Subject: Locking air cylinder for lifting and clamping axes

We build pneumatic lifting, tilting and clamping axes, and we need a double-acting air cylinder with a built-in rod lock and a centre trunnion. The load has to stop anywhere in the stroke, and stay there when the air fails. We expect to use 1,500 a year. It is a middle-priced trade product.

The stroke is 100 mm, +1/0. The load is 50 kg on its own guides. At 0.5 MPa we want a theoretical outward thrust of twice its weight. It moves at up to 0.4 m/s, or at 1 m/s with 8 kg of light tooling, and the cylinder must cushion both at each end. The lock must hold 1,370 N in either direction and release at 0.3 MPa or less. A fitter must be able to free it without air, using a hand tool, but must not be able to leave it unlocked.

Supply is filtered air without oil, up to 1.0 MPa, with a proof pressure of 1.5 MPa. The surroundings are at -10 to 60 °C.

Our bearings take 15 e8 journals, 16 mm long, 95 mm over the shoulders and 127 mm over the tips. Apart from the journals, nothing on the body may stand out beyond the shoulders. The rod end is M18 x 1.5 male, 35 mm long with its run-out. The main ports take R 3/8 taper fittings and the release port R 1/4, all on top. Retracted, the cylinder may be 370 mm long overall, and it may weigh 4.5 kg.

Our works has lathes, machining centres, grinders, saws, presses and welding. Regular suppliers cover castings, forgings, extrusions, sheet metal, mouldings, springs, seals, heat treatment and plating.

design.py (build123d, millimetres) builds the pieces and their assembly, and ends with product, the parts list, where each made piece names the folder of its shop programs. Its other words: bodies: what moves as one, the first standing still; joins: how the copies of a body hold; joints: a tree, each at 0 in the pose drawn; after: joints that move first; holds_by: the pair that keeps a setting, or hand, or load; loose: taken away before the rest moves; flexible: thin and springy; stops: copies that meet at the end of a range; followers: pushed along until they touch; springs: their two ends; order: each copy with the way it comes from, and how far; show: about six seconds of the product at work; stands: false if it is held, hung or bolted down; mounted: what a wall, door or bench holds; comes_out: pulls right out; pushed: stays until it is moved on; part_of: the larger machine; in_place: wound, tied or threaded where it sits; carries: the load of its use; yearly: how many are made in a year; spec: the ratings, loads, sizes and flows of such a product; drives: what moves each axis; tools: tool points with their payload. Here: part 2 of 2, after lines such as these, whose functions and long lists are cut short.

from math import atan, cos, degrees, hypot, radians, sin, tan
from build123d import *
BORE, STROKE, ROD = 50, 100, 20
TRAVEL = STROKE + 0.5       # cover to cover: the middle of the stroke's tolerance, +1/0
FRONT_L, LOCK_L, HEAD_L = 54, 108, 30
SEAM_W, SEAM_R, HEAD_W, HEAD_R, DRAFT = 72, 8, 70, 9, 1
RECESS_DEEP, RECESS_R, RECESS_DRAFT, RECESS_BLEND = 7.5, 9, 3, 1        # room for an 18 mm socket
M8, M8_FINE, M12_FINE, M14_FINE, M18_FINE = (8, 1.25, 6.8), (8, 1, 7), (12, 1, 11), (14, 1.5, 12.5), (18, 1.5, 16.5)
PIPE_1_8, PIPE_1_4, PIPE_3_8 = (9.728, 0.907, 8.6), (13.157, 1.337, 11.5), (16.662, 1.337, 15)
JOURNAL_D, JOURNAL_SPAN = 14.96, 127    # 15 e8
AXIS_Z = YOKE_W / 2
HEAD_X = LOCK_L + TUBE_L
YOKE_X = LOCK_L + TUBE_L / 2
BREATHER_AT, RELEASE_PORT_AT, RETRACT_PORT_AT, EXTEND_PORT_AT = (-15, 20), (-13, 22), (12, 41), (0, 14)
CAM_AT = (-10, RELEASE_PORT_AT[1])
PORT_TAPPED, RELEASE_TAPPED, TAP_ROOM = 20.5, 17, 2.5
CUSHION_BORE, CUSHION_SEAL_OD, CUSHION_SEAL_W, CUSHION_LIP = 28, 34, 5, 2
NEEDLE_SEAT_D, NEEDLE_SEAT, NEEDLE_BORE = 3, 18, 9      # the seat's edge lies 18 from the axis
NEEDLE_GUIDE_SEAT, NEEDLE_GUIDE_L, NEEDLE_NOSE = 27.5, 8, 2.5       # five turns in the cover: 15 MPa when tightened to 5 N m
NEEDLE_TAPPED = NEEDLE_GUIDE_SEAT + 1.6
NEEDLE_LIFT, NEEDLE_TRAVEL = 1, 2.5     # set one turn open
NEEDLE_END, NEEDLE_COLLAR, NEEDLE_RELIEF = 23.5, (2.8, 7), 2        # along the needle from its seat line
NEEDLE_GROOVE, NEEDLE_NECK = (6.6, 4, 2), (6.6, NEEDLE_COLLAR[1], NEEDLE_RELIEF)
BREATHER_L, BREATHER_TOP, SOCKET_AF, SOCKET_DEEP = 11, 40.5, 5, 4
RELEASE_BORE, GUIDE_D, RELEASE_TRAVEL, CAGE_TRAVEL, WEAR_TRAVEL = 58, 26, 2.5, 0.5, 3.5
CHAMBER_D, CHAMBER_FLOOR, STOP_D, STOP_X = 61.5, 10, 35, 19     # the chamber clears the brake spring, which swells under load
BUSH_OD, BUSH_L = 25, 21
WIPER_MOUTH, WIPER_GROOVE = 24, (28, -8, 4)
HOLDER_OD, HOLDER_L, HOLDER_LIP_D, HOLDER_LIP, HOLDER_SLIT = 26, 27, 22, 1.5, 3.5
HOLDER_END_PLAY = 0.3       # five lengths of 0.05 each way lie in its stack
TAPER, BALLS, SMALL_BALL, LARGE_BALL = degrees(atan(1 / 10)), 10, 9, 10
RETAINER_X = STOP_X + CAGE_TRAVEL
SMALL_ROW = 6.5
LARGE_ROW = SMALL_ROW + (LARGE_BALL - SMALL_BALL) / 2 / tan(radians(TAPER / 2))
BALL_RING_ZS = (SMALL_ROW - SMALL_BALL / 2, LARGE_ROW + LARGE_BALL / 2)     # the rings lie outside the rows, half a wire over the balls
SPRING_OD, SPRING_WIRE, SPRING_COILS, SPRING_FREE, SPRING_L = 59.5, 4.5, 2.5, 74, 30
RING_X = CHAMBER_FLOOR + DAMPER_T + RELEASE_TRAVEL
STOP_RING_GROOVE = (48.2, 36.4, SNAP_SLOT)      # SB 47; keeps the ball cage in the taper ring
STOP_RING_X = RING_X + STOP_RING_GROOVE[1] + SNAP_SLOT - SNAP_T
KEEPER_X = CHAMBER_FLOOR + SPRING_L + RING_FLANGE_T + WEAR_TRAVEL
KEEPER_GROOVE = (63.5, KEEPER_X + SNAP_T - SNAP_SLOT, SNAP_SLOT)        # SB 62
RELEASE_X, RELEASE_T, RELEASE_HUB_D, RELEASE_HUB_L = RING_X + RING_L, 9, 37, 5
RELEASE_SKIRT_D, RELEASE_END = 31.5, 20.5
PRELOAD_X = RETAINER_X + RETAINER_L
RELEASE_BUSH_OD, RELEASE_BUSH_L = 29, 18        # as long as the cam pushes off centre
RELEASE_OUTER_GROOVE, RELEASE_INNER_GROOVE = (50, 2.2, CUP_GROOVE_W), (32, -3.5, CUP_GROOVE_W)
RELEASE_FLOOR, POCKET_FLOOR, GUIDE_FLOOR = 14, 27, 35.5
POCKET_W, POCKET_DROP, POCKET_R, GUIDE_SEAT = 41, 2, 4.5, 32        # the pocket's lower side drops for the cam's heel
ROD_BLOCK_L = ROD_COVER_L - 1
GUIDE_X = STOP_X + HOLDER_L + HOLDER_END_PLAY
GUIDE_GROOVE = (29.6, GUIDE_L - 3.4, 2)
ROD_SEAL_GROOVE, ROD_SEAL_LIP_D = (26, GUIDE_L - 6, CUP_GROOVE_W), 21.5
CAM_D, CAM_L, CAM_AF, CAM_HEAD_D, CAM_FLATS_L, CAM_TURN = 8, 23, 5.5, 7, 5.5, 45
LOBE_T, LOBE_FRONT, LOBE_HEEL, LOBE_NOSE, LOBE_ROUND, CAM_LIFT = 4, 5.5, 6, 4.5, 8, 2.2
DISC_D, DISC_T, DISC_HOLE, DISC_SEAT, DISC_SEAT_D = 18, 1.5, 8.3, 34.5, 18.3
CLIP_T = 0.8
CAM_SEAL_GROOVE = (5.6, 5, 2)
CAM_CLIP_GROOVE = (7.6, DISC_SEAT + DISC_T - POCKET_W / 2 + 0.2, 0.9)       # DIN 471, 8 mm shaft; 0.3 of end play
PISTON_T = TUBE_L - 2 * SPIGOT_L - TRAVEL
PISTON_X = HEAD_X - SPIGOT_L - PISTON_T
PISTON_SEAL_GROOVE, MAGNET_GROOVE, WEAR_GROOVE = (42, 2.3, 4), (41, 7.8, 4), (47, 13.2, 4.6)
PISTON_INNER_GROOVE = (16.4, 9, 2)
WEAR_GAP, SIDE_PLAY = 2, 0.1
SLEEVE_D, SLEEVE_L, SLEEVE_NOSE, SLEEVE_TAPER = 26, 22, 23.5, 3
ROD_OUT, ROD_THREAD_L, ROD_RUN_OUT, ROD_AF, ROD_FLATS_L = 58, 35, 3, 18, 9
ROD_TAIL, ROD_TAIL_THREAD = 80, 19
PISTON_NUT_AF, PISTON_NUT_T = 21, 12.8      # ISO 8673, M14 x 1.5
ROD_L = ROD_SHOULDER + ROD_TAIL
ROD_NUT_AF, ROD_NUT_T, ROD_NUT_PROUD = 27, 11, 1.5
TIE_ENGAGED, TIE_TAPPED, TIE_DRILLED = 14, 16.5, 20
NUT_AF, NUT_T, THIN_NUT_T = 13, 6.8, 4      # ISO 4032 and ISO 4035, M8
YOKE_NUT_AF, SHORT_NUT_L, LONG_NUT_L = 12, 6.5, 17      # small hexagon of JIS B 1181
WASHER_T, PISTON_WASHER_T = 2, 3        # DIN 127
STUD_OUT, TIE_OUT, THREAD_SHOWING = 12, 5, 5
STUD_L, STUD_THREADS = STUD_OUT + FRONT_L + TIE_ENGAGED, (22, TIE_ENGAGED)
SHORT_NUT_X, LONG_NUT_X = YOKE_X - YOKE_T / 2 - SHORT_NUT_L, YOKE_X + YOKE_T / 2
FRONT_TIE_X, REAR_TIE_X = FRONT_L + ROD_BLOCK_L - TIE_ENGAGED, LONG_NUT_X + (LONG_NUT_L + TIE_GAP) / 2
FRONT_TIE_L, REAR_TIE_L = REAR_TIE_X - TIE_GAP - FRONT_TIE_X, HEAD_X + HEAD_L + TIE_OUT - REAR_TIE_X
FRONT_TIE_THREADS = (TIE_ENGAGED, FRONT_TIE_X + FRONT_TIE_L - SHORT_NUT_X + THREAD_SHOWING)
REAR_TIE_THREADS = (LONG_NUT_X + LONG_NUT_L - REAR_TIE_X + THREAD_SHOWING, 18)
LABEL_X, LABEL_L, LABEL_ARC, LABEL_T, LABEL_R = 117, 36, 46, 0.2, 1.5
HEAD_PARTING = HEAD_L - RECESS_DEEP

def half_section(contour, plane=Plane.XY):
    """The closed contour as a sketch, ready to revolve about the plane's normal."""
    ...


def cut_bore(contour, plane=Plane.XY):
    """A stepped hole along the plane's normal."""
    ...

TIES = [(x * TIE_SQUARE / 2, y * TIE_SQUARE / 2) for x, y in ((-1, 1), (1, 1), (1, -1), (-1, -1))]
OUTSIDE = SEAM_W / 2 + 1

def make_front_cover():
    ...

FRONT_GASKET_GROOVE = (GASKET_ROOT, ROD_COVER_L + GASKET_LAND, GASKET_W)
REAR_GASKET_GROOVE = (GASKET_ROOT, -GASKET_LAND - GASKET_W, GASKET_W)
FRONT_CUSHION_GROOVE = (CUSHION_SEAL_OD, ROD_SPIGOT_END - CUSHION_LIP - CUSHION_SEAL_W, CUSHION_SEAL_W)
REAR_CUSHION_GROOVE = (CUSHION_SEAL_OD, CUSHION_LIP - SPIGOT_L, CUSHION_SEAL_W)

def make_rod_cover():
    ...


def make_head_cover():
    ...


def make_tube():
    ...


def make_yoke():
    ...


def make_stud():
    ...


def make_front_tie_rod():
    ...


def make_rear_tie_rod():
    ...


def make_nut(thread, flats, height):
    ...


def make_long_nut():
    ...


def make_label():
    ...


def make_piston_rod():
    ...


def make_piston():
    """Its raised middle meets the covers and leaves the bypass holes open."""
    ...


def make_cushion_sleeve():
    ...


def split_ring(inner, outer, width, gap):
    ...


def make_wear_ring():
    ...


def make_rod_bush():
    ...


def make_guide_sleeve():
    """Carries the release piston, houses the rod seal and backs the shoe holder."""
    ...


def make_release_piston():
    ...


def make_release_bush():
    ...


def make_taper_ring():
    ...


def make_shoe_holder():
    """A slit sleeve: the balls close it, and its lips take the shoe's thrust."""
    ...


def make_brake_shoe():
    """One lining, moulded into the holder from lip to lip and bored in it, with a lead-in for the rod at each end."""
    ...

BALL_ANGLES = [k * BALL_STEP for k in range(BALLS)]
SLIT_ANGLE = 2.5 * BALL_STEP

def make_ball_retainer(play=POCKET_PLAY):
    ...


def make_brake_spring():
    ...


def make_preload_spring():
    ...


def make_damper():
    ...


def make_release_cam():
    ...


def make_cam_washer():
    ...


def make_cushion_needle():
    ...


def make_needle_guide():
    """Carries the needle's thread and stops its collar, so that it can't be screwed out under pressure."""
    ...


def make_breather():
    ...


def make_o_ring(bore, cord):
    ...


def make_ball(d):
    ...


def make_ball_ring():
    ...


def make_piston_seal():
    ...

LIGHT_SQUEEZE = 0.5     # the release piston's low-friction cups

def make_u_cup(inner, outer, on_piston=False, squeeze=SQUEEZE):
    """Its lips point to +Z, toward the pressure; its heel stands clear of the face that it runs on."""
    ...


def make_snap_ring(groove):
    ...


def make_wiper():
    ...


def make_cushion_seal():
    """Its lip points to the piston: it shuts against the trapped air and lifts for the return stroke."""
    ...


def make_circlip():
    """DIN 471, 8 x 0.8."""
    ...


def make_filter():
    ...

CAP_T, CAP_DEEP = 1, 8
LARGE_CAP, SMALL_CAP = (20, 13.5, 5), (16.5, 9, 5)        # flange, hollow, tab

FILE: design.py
def make_dust_cap(thread, flange, hollow, tab):
    """A push-in plug for a pipe thread, with a pull tab along +X."""
    with BuildPart() as cap:
        with BuildSketch():
            Circle(flange / 2)
            with Locations((flange / 2, 0)):
                SlotOverall(1.6 * tab, tab)
        extrude(amount=CAP_T)
        revolve(half_section([(0, 0), (thread[0], 0), (thread[0], -CAP_DEEP / 2), (thread[2], -CAP_DEEP), (0, -CAP_DEEP)]), Axis.Z)
        cut_bore([(hollow - 1, CAP_T - CAP_DEEP), (hollow, CAP_T)])
        fillet(cap.edges().filter_by(GeomType.CIRCLE).group_by(Axis.Z)[1], 0.4 * hollow)
    return cap.part


# ================================================================ places
def on_axis(x, across=0, up=0, turn=0):
    """On the rod's axis or beside it, x behind the front face."""
    return Plane((x, across, AXIS_Z + up), (0, 1, 0), (1, 0, 0)).location * Rot(0, 0, turn)


def on_side(x, out, up=0, turn=0):
    return Plane((x, -out, AXIS_Z + up), (1, 0, 0), (0, -1, 0)).location * Rot(0, 0, turn)


def on_top(cover_x, at, height, turn=0):
    return Location((cover_x + at[1], at[0], AXIS_Z + height), (0, 0, turn))


def middle(groove):
    return groove[1] + groove[2] / 2


def copies(name, count):
    return [f"{name}-{k + 1}" for k in range(count)]


REVERSED = Rot(180, 0, 0)
CAM_X = FRONT_L + CAM_AT[1]
NEEDLE_XS = (FRONT_L + RETRACT_PORT_AT[1], HEAD_X + EXTEND_PORT_AT[1])
NEEDLE_OUT = NEEDLE_SEAT + NEEDLE_LIFT
RELEASE_CAP_Z, RETRACT_CAP_Z = (SEAM_W / 2 - reach * tan(radians(DRAFT)) for reach in (      # the caps rest on the sloping top
    RELEASE_PORT_AT[1] - SMALL_CAP[0] / 2 - SMALL_CAP[2], RETRACT_PORT_AT[1] - LARGE_CAP[0] / 2))

if __name__ == "__main__":
    nut, lock_nut = make_nut(M8, NUT_AF, NUT_T), make_nut(M8_FINE, NUT_AF, THIN_NUT_T)
    yoke_nut, spring_washer = make_nut(M8, YOKE_NUT_AF, SHORT_NUT_L), split_ring(8.2, 14.8, WASHER_T, 0.8)
    stud, front_tie_rod, rear_tie_rod, long_nut = make_stud(), make_front_tie_rod(), make_rear_tie_rod(), make_long_nut()
    sleeve, cushion_seal, gasket = make_cushion_sleeve(), make_cushion_seal(), make_o_ring(47, 1.5)
    needle, needle_guide, needle_seal = make_cushion_needle(), make_needle_guide(), make_o_ring(6.5, 1.5)
    small_ball, large_ball, ball_ring = make_ball(SMALL_BALL), make_ball(LARGE_BALL), make_ball_ring()
    port_cap = make_dust_cap(PIPE_3_8, *LARGE_CAP)
    assembly = Compound(children=[
        on_axis(FRONT_L) * make_rod_cover(),  # Rod cover
        on_axis(0) * make_front_cover(),  # Front cover
        on_axis(HEAD_X) * make_head_cover(),  # Head cover
        on_axis(LOCK_L) * make_tube(),  # Tube
        on_axis(YOKE_X) * make_yoke(),  # Yoke
        on_axis(LABEL_X, turn=90 - LABEL_ARC / 2) * make_label(),  # Label
        *[on_axis(-STUD_OUT, *tie) * stud for tie in TIES],  # Stud
        *[on_axis(FRONT_TIE_X, *tie) * front_tie_rod for tie in TIES],  # Front tie rod
        *[on_axis(REAR_TIE_X, *tie) * rear_tie_rod for tie in TIES],  # Rear tie rod
        *[on_axis(RECESS_DEEP - WASHER_T, *tie) * spring_washer for tie in TIES],  # Spring washer
        *[on_axis(HEAD_X + HEAD_PARTING, *tie, 120) * spring_washer for tie in TIES],  # Spring washer
        *[on_axis(RECESS_DEEP - WASHER_T - NUT_T, *tie) * nut for tie in TIES],  # Front nut
        *[on_axis(SHORT_NUT_X, *tie, 20) * yoke_nut for tie in TIES],  # Yoke nut
        *[on_axis(LONG_NUT_X, *tie, 20) * long_nut for tie in TIES],  # Long nut
        *[on_axis(HEAD_X + HEAD_PARTING + WASHER_T, *tie) * nut for tie in TIES],  # Rear nut
        on_axis(FRONT_L + middle(FRONT_GASKET_GROOVE)) * gasket,  # Tube gasket-1
        on_axis(HEAD_X + middle(REAR_GASKET_GROOVE)) * gasket,  # Tube gasket-2
        on_axis(FRONT_L + FRONT_CUSHION_GROOVE[1]) * cushion_seal,  # Cushion seal-1
        on_axis(HEAD_X + REAR_CUSHION_GROOVE[1] + CUSHION_SEAL_W) * REVERSED * cushion_seal,  # Cushion seal-2
        on_axis(STOP_X - BUSH_L) * make_rod_bush(),  # Rod bush
        on_axis(WIPER_GROOVE[1]) * make_wiper(),  # Wiper

        on_axis(-ROD_OUT, turn=90) * make_piston_rod(),  # Piston rod
        on_axis(-ROD_OUT - ROD_NUT_PROUD, turn=23) * make_nut(M18_FINE, ROD_NUT_AF, ROD_NUT_T),  # Rod nut
        on_axis(PISTON_X) * make_piston(),  # Piston
        on_axis(PISTON_X) * REVERSED * sleeve,  # Cushion sleeve-1
        on_axis(PISTON_X + PISTON_T) * sleeve,  # Cushion sleeve-2
        on_axis(PISTON_X + PISTON_T + SLEEVE_L) * split_ring(14.2, 24.1, PISTON_WASHER_T, 1),  # Piston washer
        on_axis(PISTON_X + PISTON_T + SLEEVE_L + PISTON_WASHER_T) * make_nut(M14_FINE, PISTON_NUT_AF, PISTON_NUT_T),  # Piston nut
        on_axis(PISTON_X + middle(PISTON_SEAL_GROOVE)) * make_piston_seal(),  # Piston seal
        on_axis(PISTON_X + middle(PISTON_INNER_GROOVE)) * make_o_ring(14, 1.5),  # Piston O-ring
        on_axis(PISTON_X + MAGNET_GROOVE[1]) * split_ring(MAGNET_GROOVE[0], 49, MAGNET_GROOVE[2], 0.5),  # Magnet ring
        on_axis(PISTON_X + WEAR_GROOVE[1] + SIDE_PLAY, turn=90) * make_wear_ring(),  # Wear ring

        on_axis(GUIDE_X) * make_guide_sleeve(),  # Guide sleeve
        on_axis(GUIDE_X + middle(GUIDE_GROOVE)) * make_o_ring(29.5, 1.5),  # Guide O-ring
        on_axis(GUIDE_X + ROD_SEAL_GROOVE[1]) * make_u_cup(ROD, ROD_SEAL_GROOVE[0]),  # Rod seal
        on_axis(RELEASE_X) * make_release_piston(),  # Release piston
        on_axis(RELEASE_X + RELEASE_END - RELEASE_BUSH_L) * make_release_bush(),  # Release bush
        on_axis(RELEASE_X + RELEASE_OUTER_GROOVE[1]) * make_u_cup(RELEASE_OUTER_GROOVE[0], RELEASE_BORE, True, LIGHT_SQUEEZE),  # Release outer seal
        on_axis(RELEASE_X + RELEASE_INNER_GROOVE[1]) * make_u_cup(GUIDE_D, RELEASE_INNER_GROOVE[0], False, LIGHT_SQUEEZE),  # Release inner seal
        on_axis(RING_X) * make_taper_ring(),  # Taper ring
        on_axis(STOP_RING_X, turn=90) * make_snap_ring(STOP_RING_GROOVE),  # Stop ring
        on_axis(KEEPER_X, turn=90) * make_snap_ring(KEEPER_GROOVE),  # Keeper ring
        on_axis(CHAMBER_FLOOR) * make_brake_spring(),  # Brake spring
        on_axis(PRELOAD_X) * make_preload_spring(),  # Preload spring
        on_axis(CHAMBER_FLOOR) * make_damper(),  # Damper
        on_axis(STOP_X, turn=SLIT_ANGLE) * make_shoe_holder(),  # Shoe holder
        on_axis(STOP_X + HOLDER_LIP, turn=SLIT_ANGLE) * make_brake_shoe(),  # Brake shoe
        on_axis(RETAINER_X) * make_ball_retainer(),  # Ball retainer
        *[on_axis(RETAINER_X + SMALL_ROW, turn=a) * Pos((HOLDER_OD + SMALL_BALL) / 2, 0) * small_ball for a in BALL_ANGLES],  # Small ball
        *[on_axis(RETAINER_X + LARGE_ROW, turn=a) * Pos((HOLDER_OD + LARGE_BALL) / 2, 0) * large_ball for a in BALL_ANGLES],  # Large ball
        *[on_axis(RETAINER_X + z) * ball_ring for z in BALL_RING_ZS],  # Ball ring

        on_side(CAM_X, POCKET_W / 2, CAM_AT[0]) * make_release_cam(),  # Release cam
        on_side(CAM_X, POCKET_W / 2 + middle(CAM_SEAL_GROOVE), CAM_AT[0]) * make_o_ring(5.5, 1.5),  # Cam O-ring
        on_side(CAM_X, DISC_SEAT, CAM_AT[0]) * make_cam_washer(),  # Cam washer
        on_side(CAM_X, POCKET_W / 2 + middle(CAM_CLIP_GROOVE) - CLIP_T / 2, CAM_AT[0], 15) * make_circlip(),  # Circlip
        *[on_side(x, NEEDLE_OUT, turn=120) * needle for x in NEEDLE_XS],  # Cushion needle
        *[on_side(x, NEEDLE_OUT + middle(NEEDLE_GROOVE)) * needle_seal for x in NEEDLE_XS],  # Needle O-ring
        *[on_side(x, NEEDLE_GUIDE_SEAT) * needle_guide for x in NEEDLE_XS],  # Needle guide
        *[on_side(x, NEEDLE_GUIDE_SEAT + NEEDLE_GUIDE_L, turn=10) * lock_nut for x in NEEDLE_XS],  # Lock nut
        on_top(0, BREATHER_AT, BREATHER_TOP - BREATHER_L) * make_breather(),  # Breather
        on_top(0, BREATHER_AT, BREATHER_TOP - BREATHER_L) * make_filter(),  # Filter
        on_top(FRONT_L, RELEASE_PORT_AT, RELEASE_CAP_Z, 177) * make_dust_cap(PIPE_1_4, *SMALL_CAP),  # Release port cap
        on_top(FRONT_L, RETRACT_PORT_AT, RETRACT_CAP_Z, -45) * port_cap,  # Port cap-1
        on_top(HEAD_X, EXTEND_PORT_AT, HEAD_W / 2, -100) * port_cap,  # Port cap-2
    ])

FORWARD, BACK, UP, NEAR = [-1, 0, 0], [1, 0, 0], [0, 0, 1], [0, -1, 0]
PORTS = {name: [x + at[1], at[0], AXIS_Z + PORT_TAPPED + 4] for name, x, at in (
    ("release", FRONT_L, RELEASE_PORT_AT), ("retract", FRONT_L, RETRACT_PORT_AT), ("extend", HEAD_X, EXTEND_PORT_AT))}


def made(folder, material, finish, **more):
    return {"folder": folder, "material": material, "finish": finish, **more}


def rubber(name, material="rubber NBR", finish="black rubber"):
    return {"bought": name, "material": material, "finish": finish}


def thread(size, male, start, end):
    start, end = ([0, 0, p] if isinstance(p, (int, float)) else p for p in (start, end))
    return {"male": male, "d": size[0], "pitch": size[1], "from": start, "to": end}


def end_threads(length, threads):
    return [thread(M8, True, 0, threads[0]), thread(M8, True, length - threads[1], length)]


def guide_thread(z):
    return thread(M12_FINE, False, [-HEAD_W / 2, 0, z], [-NEEDLE_TAPPED, 0, z])


def put(names, way=None, travel=0):
    step = {"put": [names] if isinstance(names, str) else names}
    return {**step, "from": way, "travel": travel} if way else step


def group(name, *steps):
    return {"group": name, "steps": list(steps)}


def radial(angle, length=1):
    return [0, length * cos(radians(angle)), length * sin(radians(angle))]


def needle_steps(k):
    return [group(f"needle {k}", put(f"Cushion needle-{k}"), put(f"Needle O-ring-{k}", [0, 1, 0], 15)), put(f"@needle {k}", NEAR, 30),
            put(f"Needle guide-{k}", NEAR, 20), put(f"Lock nut-{k}", NEAR, 15)]


CAM_CURVE = [(0, 0), (30, 0), (CAM_TURN, CAM_LIFT)]


def by_spanner(steps):
    return [{"move": {"cam": angle, "release": lift}, "seconds": 0.2, "steady": True} for angle, lift in steps]


product = {
    "name": "Air cylinder with rod lock, 50 x 100, centre trunnion",
    "yearly": 1500,
    "part_of": "pneumatic lifting or clamping axis",
    "pieces": {
        # The three covers are aged to T6 before they are machined
        "Rod cover": made("rod_cover", "aluminium A356", "black paint", threads=[
            guide_thread(RETRACT_PORT_AT[1]),
            *[thread(M8, False, [*tie, 0], [*tie, TIE_TAPPED]) for tie in TIES],
            *[thread(M8, False, [*tie, ROD_BLOCK_L], [*tie, ROD_BLOCK_L - TIE_TAPPED]) for tie in TIES]]),
        "Front cover": made("front_cover", "aluminium A356", "black paint", threads=[
            thread(PIPE_1_8, False, [BREATHER_AT[0], HEAD_W / 2, BREATHER_AT[1]], [BREATHER_AT[0], PORT_TAPPED, BREATHER_AT[1]])]),
        "Head cover": made("head_cover", "aluminium A356", "black paint", threads=[guide_thread(EXTEND_PORT_AT[1])]),
        "Tube": made("tube", "aluminium 6063-T6", "anodised aluminium"),
        "Yoke": made("yoke", "ductile iron", "black paint"),
        "Label": made("label", "PET", "white plastic", flexible=True),
        "Stud": made("stud", "bolt steel 23MnB4", "zinc steel", threads=end_threads(STUD_L, STUD_THREADS)),
        "Front tie rod": made("front_tie_rod", "bolt steel 23MnB4", "zinc steel", threads=end_threads(FRONT_TIE_L, FRONT_TIE_THREADS)),
        "Rear tie rod": made("rear_tie_rod", "bolt steel 23MnB4", "zinc steel", threads=end_threads(REAR_TIE_L, REAR_TIE_THREADS)),
        "Long nut": made("long_nut", "free-cutting steel 11SMnPb30", "blackened steel", threads=[thread(M8, False, 0, LONG_NUT_L)]),
        "Spring washer": {"bought": "spring lock washer DIN 127 B8", "material": "spring steel", "finish": "blackened steel"},
        "Front nut": {"bought": "ISO4032 M8", "finish": "zinc steel"},
        "Yoke nut": {"bought": "small hexagon nut JIS B 1181 M8", "material": "steel C45", "finish": "blackened steel",
                     "threads": [thread(M8, False, 0, SHORT_NUT_L)]},
        "Rear nut": {"bought": "ISO4032 M8", "finish": "blackened steel"},
        "Tube gasket": rubber("ORING 47x1.5"),
        "Cushion seal": rubber("urethane cushion seal 26 x 34 x 5", "TPU", "#d8b45a plastic"),
        "Rod bush": made("rod_bush", "phosphor bronze", "bronze"),
        "Wiper": rubber("NBR wiper seal 20 x 28 x 4/6"),

        "Piston rod": made("piston_rod", "steel C45", "chrome", threads=[
            thread(M18_FINE, True, 0, ROD_THREAD_L - ROD_RUN_OUT), thread(M14_FINE, True, ROD_L - ROD_TAIL_THREAD, ROD_L)]),
        "Rod nut": {"bought": "thin hexagon nut JIS B 1181 M18x1.5", "material": "mild steel S235", "finish": "nickel steel",
                    "threads": [thread(M18_FINE, False, 0, ROD_NUT_T)]},
        "Piston": made("piston", "aluminium 6061-T6", "aluminium"),
        "Cushion sleeve": made("cushion_sleeve", "aluminium 6061-T6", "anodised aluminium"),
        "Piston washer": {"bought": "spring lock washer DIN 127 B14", "material": "spring steel", "finish": "zinc steel"},
        "Piston nut": {"bought": "ISO4032 M14x1.5"},        # ISO 8673 in its fine pitch
        "Piston seal": rubber("NBR double-acting piston seal 50 x 42 x 3"),
        "Piston O-ring": rubber("ORING 14x1.5"),
        # Ferrite powder in nitrile
        "Magnet ring": {**rubber("split rubber-bonded ferrite magnet ring 49 x 41 x 4", finish="#4a3a32 plastic"), "grams": 8},
        "Wear ring": made("wear_ring", "acetal (POM)", "white plastic", flexible=True),

        "Guide sleeve": made("guide_sleeve", "steel C45", "nickel steel"),
        "Guide O-ring": rubber("ORING 29.5x1.5"),
        "Rod seal": rubber("NBR U-cup rod seal 20 x 26 x 4"),
        "Release piston": made("release_piston", "aluminium 7075-T6", "anodised aluminium"),        # bears the cam's lobe, 800 MPa
        "Release bush": made("release_bush", "phosphor bronze", "bronze"),
        "Release outer seal": rubber("NBR low-friction U-cup piston lip seal 58 x 50 x 4"),
        "Release inner seal": rubber("NBR low-friction U-cup rod lip seal 26 x 32 x 4"),
        "Taper ring": made("taper_ring", "bearing steel 100Cr6", "steel"),
        "Stop ring": {"bought": "snap ring (circlip) for bores SB 47", "material": "spring steel", "finish": "blackened steel", "flexible": True},
        "Keeper ring": {"bought": "snap ring (circlip) for bores SB 62", "material": "spring steel", "finish": "blackened steel", "flexible": True},
        "Brake spring": made("brake_spring", "spring steel", "blackened steel"),
        "Preload spring": made("preload_spring", "stainless spring steel 301", "stainless steel"),
        "Damper": made("damper", "TPU", "#d8b45a plastic"),
        "Shoe holder": made("shoe_holder", "bearing steel 100Cr6", "steel"),
        "Brake shoe": made("brake_shoe", "bakelite", "#4a3a32 plastic"),      # a phenolic friction compound with aramid fibre
        "Ball retainer": made("ball_retainer", "acetal (POM)", "white plastic"),
        "Small ball": {"bought": f"BALL {SMALL_BALL}"},
        "Large ball": {"bought": f"BALL {LARGE_BALL}"},
        "Ball ring": {"bought": "round wire snap ring 40 x 0.8", "material": "stainless spring steel 301", "finish": "stainless steel", "flexible": True},

        "Release cam": made("release_cam", "alloy steel 42CrMo4", "zinc steel"),
        "Cam O-ring": rubber("ORING 5.5x1.5"),
        "Cam washer": made("cam_washer", "steel DC01", "blackened steel"),
        "Circlip": {"bought": "circlip DIN 471 8 x 0.8", "material": "spring steel", "finish": "blackened steel", "flexible": True},
        "Cushion needle": made("cushion_needle", "free-cutting steel 11SMnPb30", "nickel steel", threads=[
            thread(M8_FINE, True, NEEDLE_COLLAR[1] + NEEDLE_RELIEF, NEEDLE_END)]),
        "Needle O-ring": rubber("ORING 6.5x1.5"),
        "Needle guide": made("needle_guide", "free-cutting steel 11SMnPb30", "nickel steel", threads=[
            thread(M12_FINE, True, NEEDLE_NOSE, NEEDLE_GUIDE_L), thread(M8_FINE, False, 0, NEEDLE_GUIDE_L)]),
        "Lock nut": {"bought": "ISO4035 M8x1", "finish": "nickel steel"},       # ISO 8675 in its fine pitch
        "Breather": made("breather", "free-cutting steel 11SMnPb30", "blackened steel", threads=[thread(PIPE_1_8, True, 0, BREATHER_L)]),
        "Filter": {"bought": "sintered bronze filter disc 6 x 2", "material": "sintered bronze", "finish": "bronze"},
        "Release port cap": {"bought": "push-in dust plug with tab, 1/4 pipe", "material": "LDPE", "finish": "black plastic"},
        "Port cap": {"bought": "push-in dust plug with tab, 3/8 pipe", "material": "LDPE", "finish": "black plastic"},
    },
    "bodies": {
        "barrel": [],
        # The rod nut runs on its thread, to jam the host's clevis
        "rod": ["Piston rod-1", "Rod nut-1", "Piston-1", *copies("Cushion sleeve", 2), "Piston washer-1", "Piston nut-1",
                "Piston seal-1", "Piston O-ring-1", "Magnet ring-1", "Wear ring-1"],
        "release piston": ["Release piston-1", "Release bush-1", "Release outer seal-1", "Release inner seal-1", "Preload spring-1"],
        "taper ring": ["Taper ring-1", "Stop ring-1"],
        "ball cage": ["Ball retainer-1", *copies("Small ball", BALLS), *copies("Large ball", BALLS), *copies("Ball ring", 2)],
        "shoes": ["Shoe holder-1", "Brake shoe-1"],
        "cam": ["Release cam-1", "Cam O-ring-1", "Circlip-1"],
        "front needle": ["Cushion needle-1", "Needle O-ring-1"],
        "rear needle": ["Cushion needle-2", "Needle O-ring-2"],
        "front lock nut": ["Lock nut-1"],
        "rear lock nut": ["Lock nut-2"],
        "release cap": ["Release port cap-1"],
        "retract cap": ["Port cap-1"],
        "extend cap": ["Port cap-2"],
    },
    "joins": [
        ["Rod bush-1", "Front cover-1", "press"], ["Guide sleeve-1", "Rod cover-1", "press"],
        ["Release bush-1", "Release piston-1", "press"], ["Filter-1", "Breather-1", "press"],
        ["Damper-1", "Front cover-1", "press"],     # stretched on by hand
        ["Label-1", "Tube-1", "glue"], ["Cam washer-1", "Rod cover-1", "glue"],
        ["Brake shoe-1", "Shoe holder-1", "overmould"],
        # Thread locker, and pipe sealant on the breather
        ["Piston nut-1", "Piston rod-1", "glue"], ["Breather-1", "Front cover-1", "glue"],
        ["Needle guide-1", "Rod cover-1", "glue"], ["Needle guide-2", "Head cover-1", "glue"],
        # Studs and tie rods stand as plain threads; they are set to depth with locker in rod cover and long nuts
    ],
    "joints": [
        # Unlocked, the rod is also free to turn
        {"name": "stroke", "type": "slide", "on": "barrel", "moves": "rod", "at": [0, 0, AXIS_Z], "axis": FORWARD, "range": [0, TRAVEL],
         "after": {"release": CAM_LIFT}, "holds_by": ["Brake shoe-1", "Piston rod-1"]},
        {"name": "release", "type": "slide", "on": "barrel", "moves": "release piston", "at": [RELEASE_X, 0, AXIS_Z], "axis": FORWARD,
         "range": [-WEAR_TRAVEL, RELEASE_TRAVEL]},
        # As the shoe wears, the ring follows the release piston below 0 and the balls roll half as far
        {"name": "taper", "type": "slide", "on": "barrel", "moves": "taper ring", "at": [RING_X, 0, AXIS_Z], "axis": FORWARD,
         "range": [0, RELEASE_TRAVEL]},
        {"name": "balls", "type": "slide", "on": "barrel", "moves": "ball cage", "at": [RETAINER_X, 0, AXIS_Z], "axis": FORWARD,
         "range": [0, CAGE_TRAVEL]},
        {"name": "end play", "type": "slide", "on": "barrel", "moves": "shoes", "at": [STOP_X, 0, AXIS_Z], "axis": BACK,
         "range": [0, HOLDER_END_PLAY], "holds_by": "load"},
        {"name": "cam", "type": "hinge", "on": "barrel", "moves": "cam", "at": [CAM_X, -DISC_SEAT, AXIS_Z + CAM_AT[0]], "axis": NEAR,
         "range": [0, CAM_TURN], "holds_by": "hand"},
        *[{"name": f"{end} cushion", "type": "screw", "on": "barrel", "moves": f"{end} needle", "at": [x, -NEEDLE_GUIDE_SEAT, AXIS_Z],
           "axis": NEAR, "pitch": M8_FINE[1], "range": [-360 * NEEDLE_LIFT, 360 * (NEEDLE_TRAVEL - NEEDLE_LIFT)],
           "after": {f"{end} nut": 540}, "holds_by": [f"Lock nut-{k}", f"Needle guide-{k}"]}
          for k, end, x in zip((1, 2), ("front", "rear"), NEEDLE_XS)],
        *[{"name": f"{end} nut", "type": "screw", "on": f"{end} needle", "moves": f"{end} lock nut", "at": [x, -OUTSIDE, AXIS_Z],
           "axis": NEAR, "pitch": M8_FINE[1], "range": [0, 8 * 360], "comes_out": True} for end, x in zip(("front", "rear"), NEEDLE_XS)],
        *[{"name": f"{port} cap", "type": "slide", "on": "barrel", "moves": f"{port} cap", "at": mouth, "axis": UP, "range": [0, 15],
           "loose": True} for port, mouth in PORTS.items()],
    ],
    "stops": [
        {"joint": "stroke", "at": 0, "between": ["Piston-1", "Head cover-1"]},
        {"joint": "stroke", "at": TRAVEL, "between": ["Piston-1", "Rod cover-1"]},
        {"joint": "end play", "at": 0, "between": ["Shoe holder-1", "Rod bush-1"]},
        {"joint": "end play", "at": HOLDER_END_PLAY, "between": ["Shoe holder-1", "Guide sleeve-1"]},
        {"joint": "cam", "at": 0, "between": ["Release cam-1", "Rod cover-1"]},
        {"joint": "cam", "at": CAM_TURN, "between": ["Release cam-1", "Rod cover-1"]},
    ],
    "followers": [
        {"joint": "release", "between": ["Release piston-1", "Release cam-1"], "pushed": True},        # the brake spring returns it
        {"joint": "taper", "between": ["Taper ring-1", "Release piston-1"], "toward": -1},
        {"joint": "balls", "between": ["Large ball-1", "Taper ring-1"], "toward": 1},
    ],

    "springs": [
        {"copy": "Brake spring-1", "from": ["barrel", [CHAMBER_FLOOR, 0, AXIS_Z]], "to": ["taper ring", [CHAMBER_FLOOR + SPRING_L, 0, AXIS_Z]]},
        {"copy": "Preload spring-1", "from": ["ball cage", [PRELOAD_X, 0, AXIS_Z]], "to": ["release piston", [RELEASE_X, 0, AXIS_Z]]},
    ],
    # Air only: rated at 0.5 MPa, peak at 1.0 MPa. Valves, hoses and switches belong to the host machine.
    "drives": [
        # Outward; inward it has 825 and 1,649 N
        {"joint": "stroke", "by": ["Tube-1", "Piston-1"], "rated": 982, "peak": 1964, "speed": 1000, "brake": True},
        {"joint": "release", "by": ["Rod cover-1", "Release piston-1"], "rated": 1055, "peak": 2111, "speed": 100},
    ],
    # Top speed and full payload don't come together: the cushions take 5 J
    "tools": [{"on": "Piston rod-1", "at": [-ROD_OUT, 0, AXIS_Z], "payload_kg": 50}],
    "order": [
        put("Rod cover-1"), *needle_steps(1),
        group("cam", put("Release cam-1"), put("Cam O-ring-1", NEAR, 25)),
        {"put": ["@cam"], "path": [[0, CAM_L + 1, 0], [-45, 0, 0]]},
        put("Cam washer-1", NEAR, 15), put("Circlip-1", NEAR, 15),
        group("guide", put("Guide sleeve-1"), put("Guide O-ring-1", BACK, 10)), put("@guide", FORWARD, 50),
        put("Rod seal-1", BACK, 35), put("Cushion seal-1", BACK, 20), put("Tube gasket-1", BACK, 15),
        group("release piston", put("Release piston-1"), put("Release bush-1", BACK, 20), put("Release outer seal-1", FORWARD, 15),
              put("Release inner seal-1", FORWARD, 10)),
        put("@release piston", FORWARD, 35), put("Preload spring-1", FORWARD, 20), put(copies("Stud", 4), FORWARD, 20),
        group("shoes", put("Shoe holder-1"), put("Brake shoe-1", BACK, 30)),        # the shoe is moulded in
        group("cage", put("Ball retainer-1"), put("@shoes", FORWARD, 30),
              *[put(f"{row} ball-{k + 1}", radial(90 * round(angle / 90)), 14) for row in ("Small", "Large") for k, angle in enumerate(BALL_ANGLES)],
              *[{"put": [ring], "in_place": "opened"} for ring in copies("Ball ring", 2)]),
        group("lock", put("Taper ring-1"), put("@cage", BACK, 40), put("Stop ring-1", BACK, 10)),
        group("breather", put("Breather-1"), put("Filter-1", [0, 0, -1], 5)),
        # A press holds the taper ring down on the brake spring until the keeper ring is in; the cover then goes on by hand
        group("front cover", put("Front cover-1"), put("Rod bush-1", BACK, 60), put("Wiper-1", FORWARD, 15), put("Damper-1", BACK, 50),
              put("@breather", UP, 15), put("Brake spring-1", BACK, 50), put("@lock", BACK, 45), put("Keeper ring-1", BACK, 15)),
        put("@front cover", FORWARD, 75),
        put(copies("Spring washer", 4), FORWARD, 25), put(copies("Front nut", 4), FORWARD, 25),
        group("piston", put("Piston-1"), put("Piston O-ring-1", BACK, 20), put("Magnet ring-1", BACK, 20), put("Piston seal-1", FORWARD, 15),
              put("Wear ring-1", BACK, 15)),
        group("rod", put("Piston rod-1"), put("Cushion sleeve-1", BACK, 80), put("@piston", BACK, 60), put("Cushion sleeve-2", BACK, 40),
              put("Piston washer-1", BACK, 20), put("Piston nut-1", BACK, 20)),
        put("@rod", BACK, 180),     # with 0.25 MPa on the release port
        put("Tube-1", BACK, 165), put(copies("Front tie rod", 4), BACK, 20), put(copies("Yoke nut", 4), BACK, 45),
        put("Yoke-1", BACK, 110), put(copies("Long nut", 4), BACK, 20), put(copies("Rear tie rod", 4), BACK, 15),
        group("head cover", put("Head cover-1"), put("Cushion seal-2", FORWARD, 20), put("Tube gasket-2", FORWARD, 15), *needle_steps(2)),
        put("@head cover", BACK, 50), put(copies("Spring washer", 8)[4:], BACK, 20), put(copies("Rear nut", 4), BACK, 20),
        put("Rod nut-1", FORWARD, 15), put("Label-1", UP, 20), put(["Release port cap-1", "Port cap-1", "Port cap-2"], UP, 15),
    ],
    "show": [
        {"move": {"release": RELEASE_TRAVEL}, "seconds": 0.3}, {"move": {"stroke": STROKE / 2}, "seconds": 1},
        {"move": {"release": 0}, "seconds": 0.5}, {"move": {"release": RELEASE_TRAVEL}, "seconds": 0.3},
        {"move": {"stroke": TRAVEL}, "seconds": 1}, {"move": {"release": 0}, "seconds": 0.3},
        *by_spanner(CAM_CURVE[1:] + CAM_CURVE[-2::-1]),
        {"move": {"release": RELEASE_TRAVEL}, "seconds": 0.3}, {"move": {"stroke": 0}, "seconds": 1.5}, {"move": {"release": 0}, "seconds": 0.3},
    ],
    "stands": False,
    "mounted": ["Yoke-1"],      # not fast: its journals swing in the host machine's bearings, as far as that allows
    "carries": [{"on": ["Piston rod-1"], "newtons": 1370, "way": FORWARD}],       # the lock's rating, away from the piston's stop; it holds the same both ways
    "spec": {
        "grams": 3800,
        "size": [332, JOURNAL_SPAN, None],
        # The ports are Rp threads for R taper fittings, with the pitch and diameter of G
        "mates": [["Piston rod-1", "M18x1.5"], ["Head cover-1", "G3/8"], ["Rod cover-1", "G3/8"], ["Rod cover-1", "G1/4"]],
        "loads": [{"in": "Tube-1", "bar": 10}, {"joint": "stroke", "newtons": 1964}],
        "flows": [
            {"of": "air", "bar": 10, "in": PORTS["extend"], "out": [HEAD_X - SLEEVE_L, 0, AXIS_Z + ROD], "open": {"stroke": STROKE / 2}, "bore": 3},
            {"of": "air", "bar": 10, "in": PORTS["retract"], "out": [LOCK_L + SLEEVE_L, 0, AXIS_Z + ROD], "bore": 3},
            {"of": "air", "bar": 10, "in": PORTS["release"], "out": [FRONT_L + RELEASE_FLOOR - WEAR_TRAVEL / 2, 0, AXIS_Z + ROD], "bore": 3},
        ],
    },
}
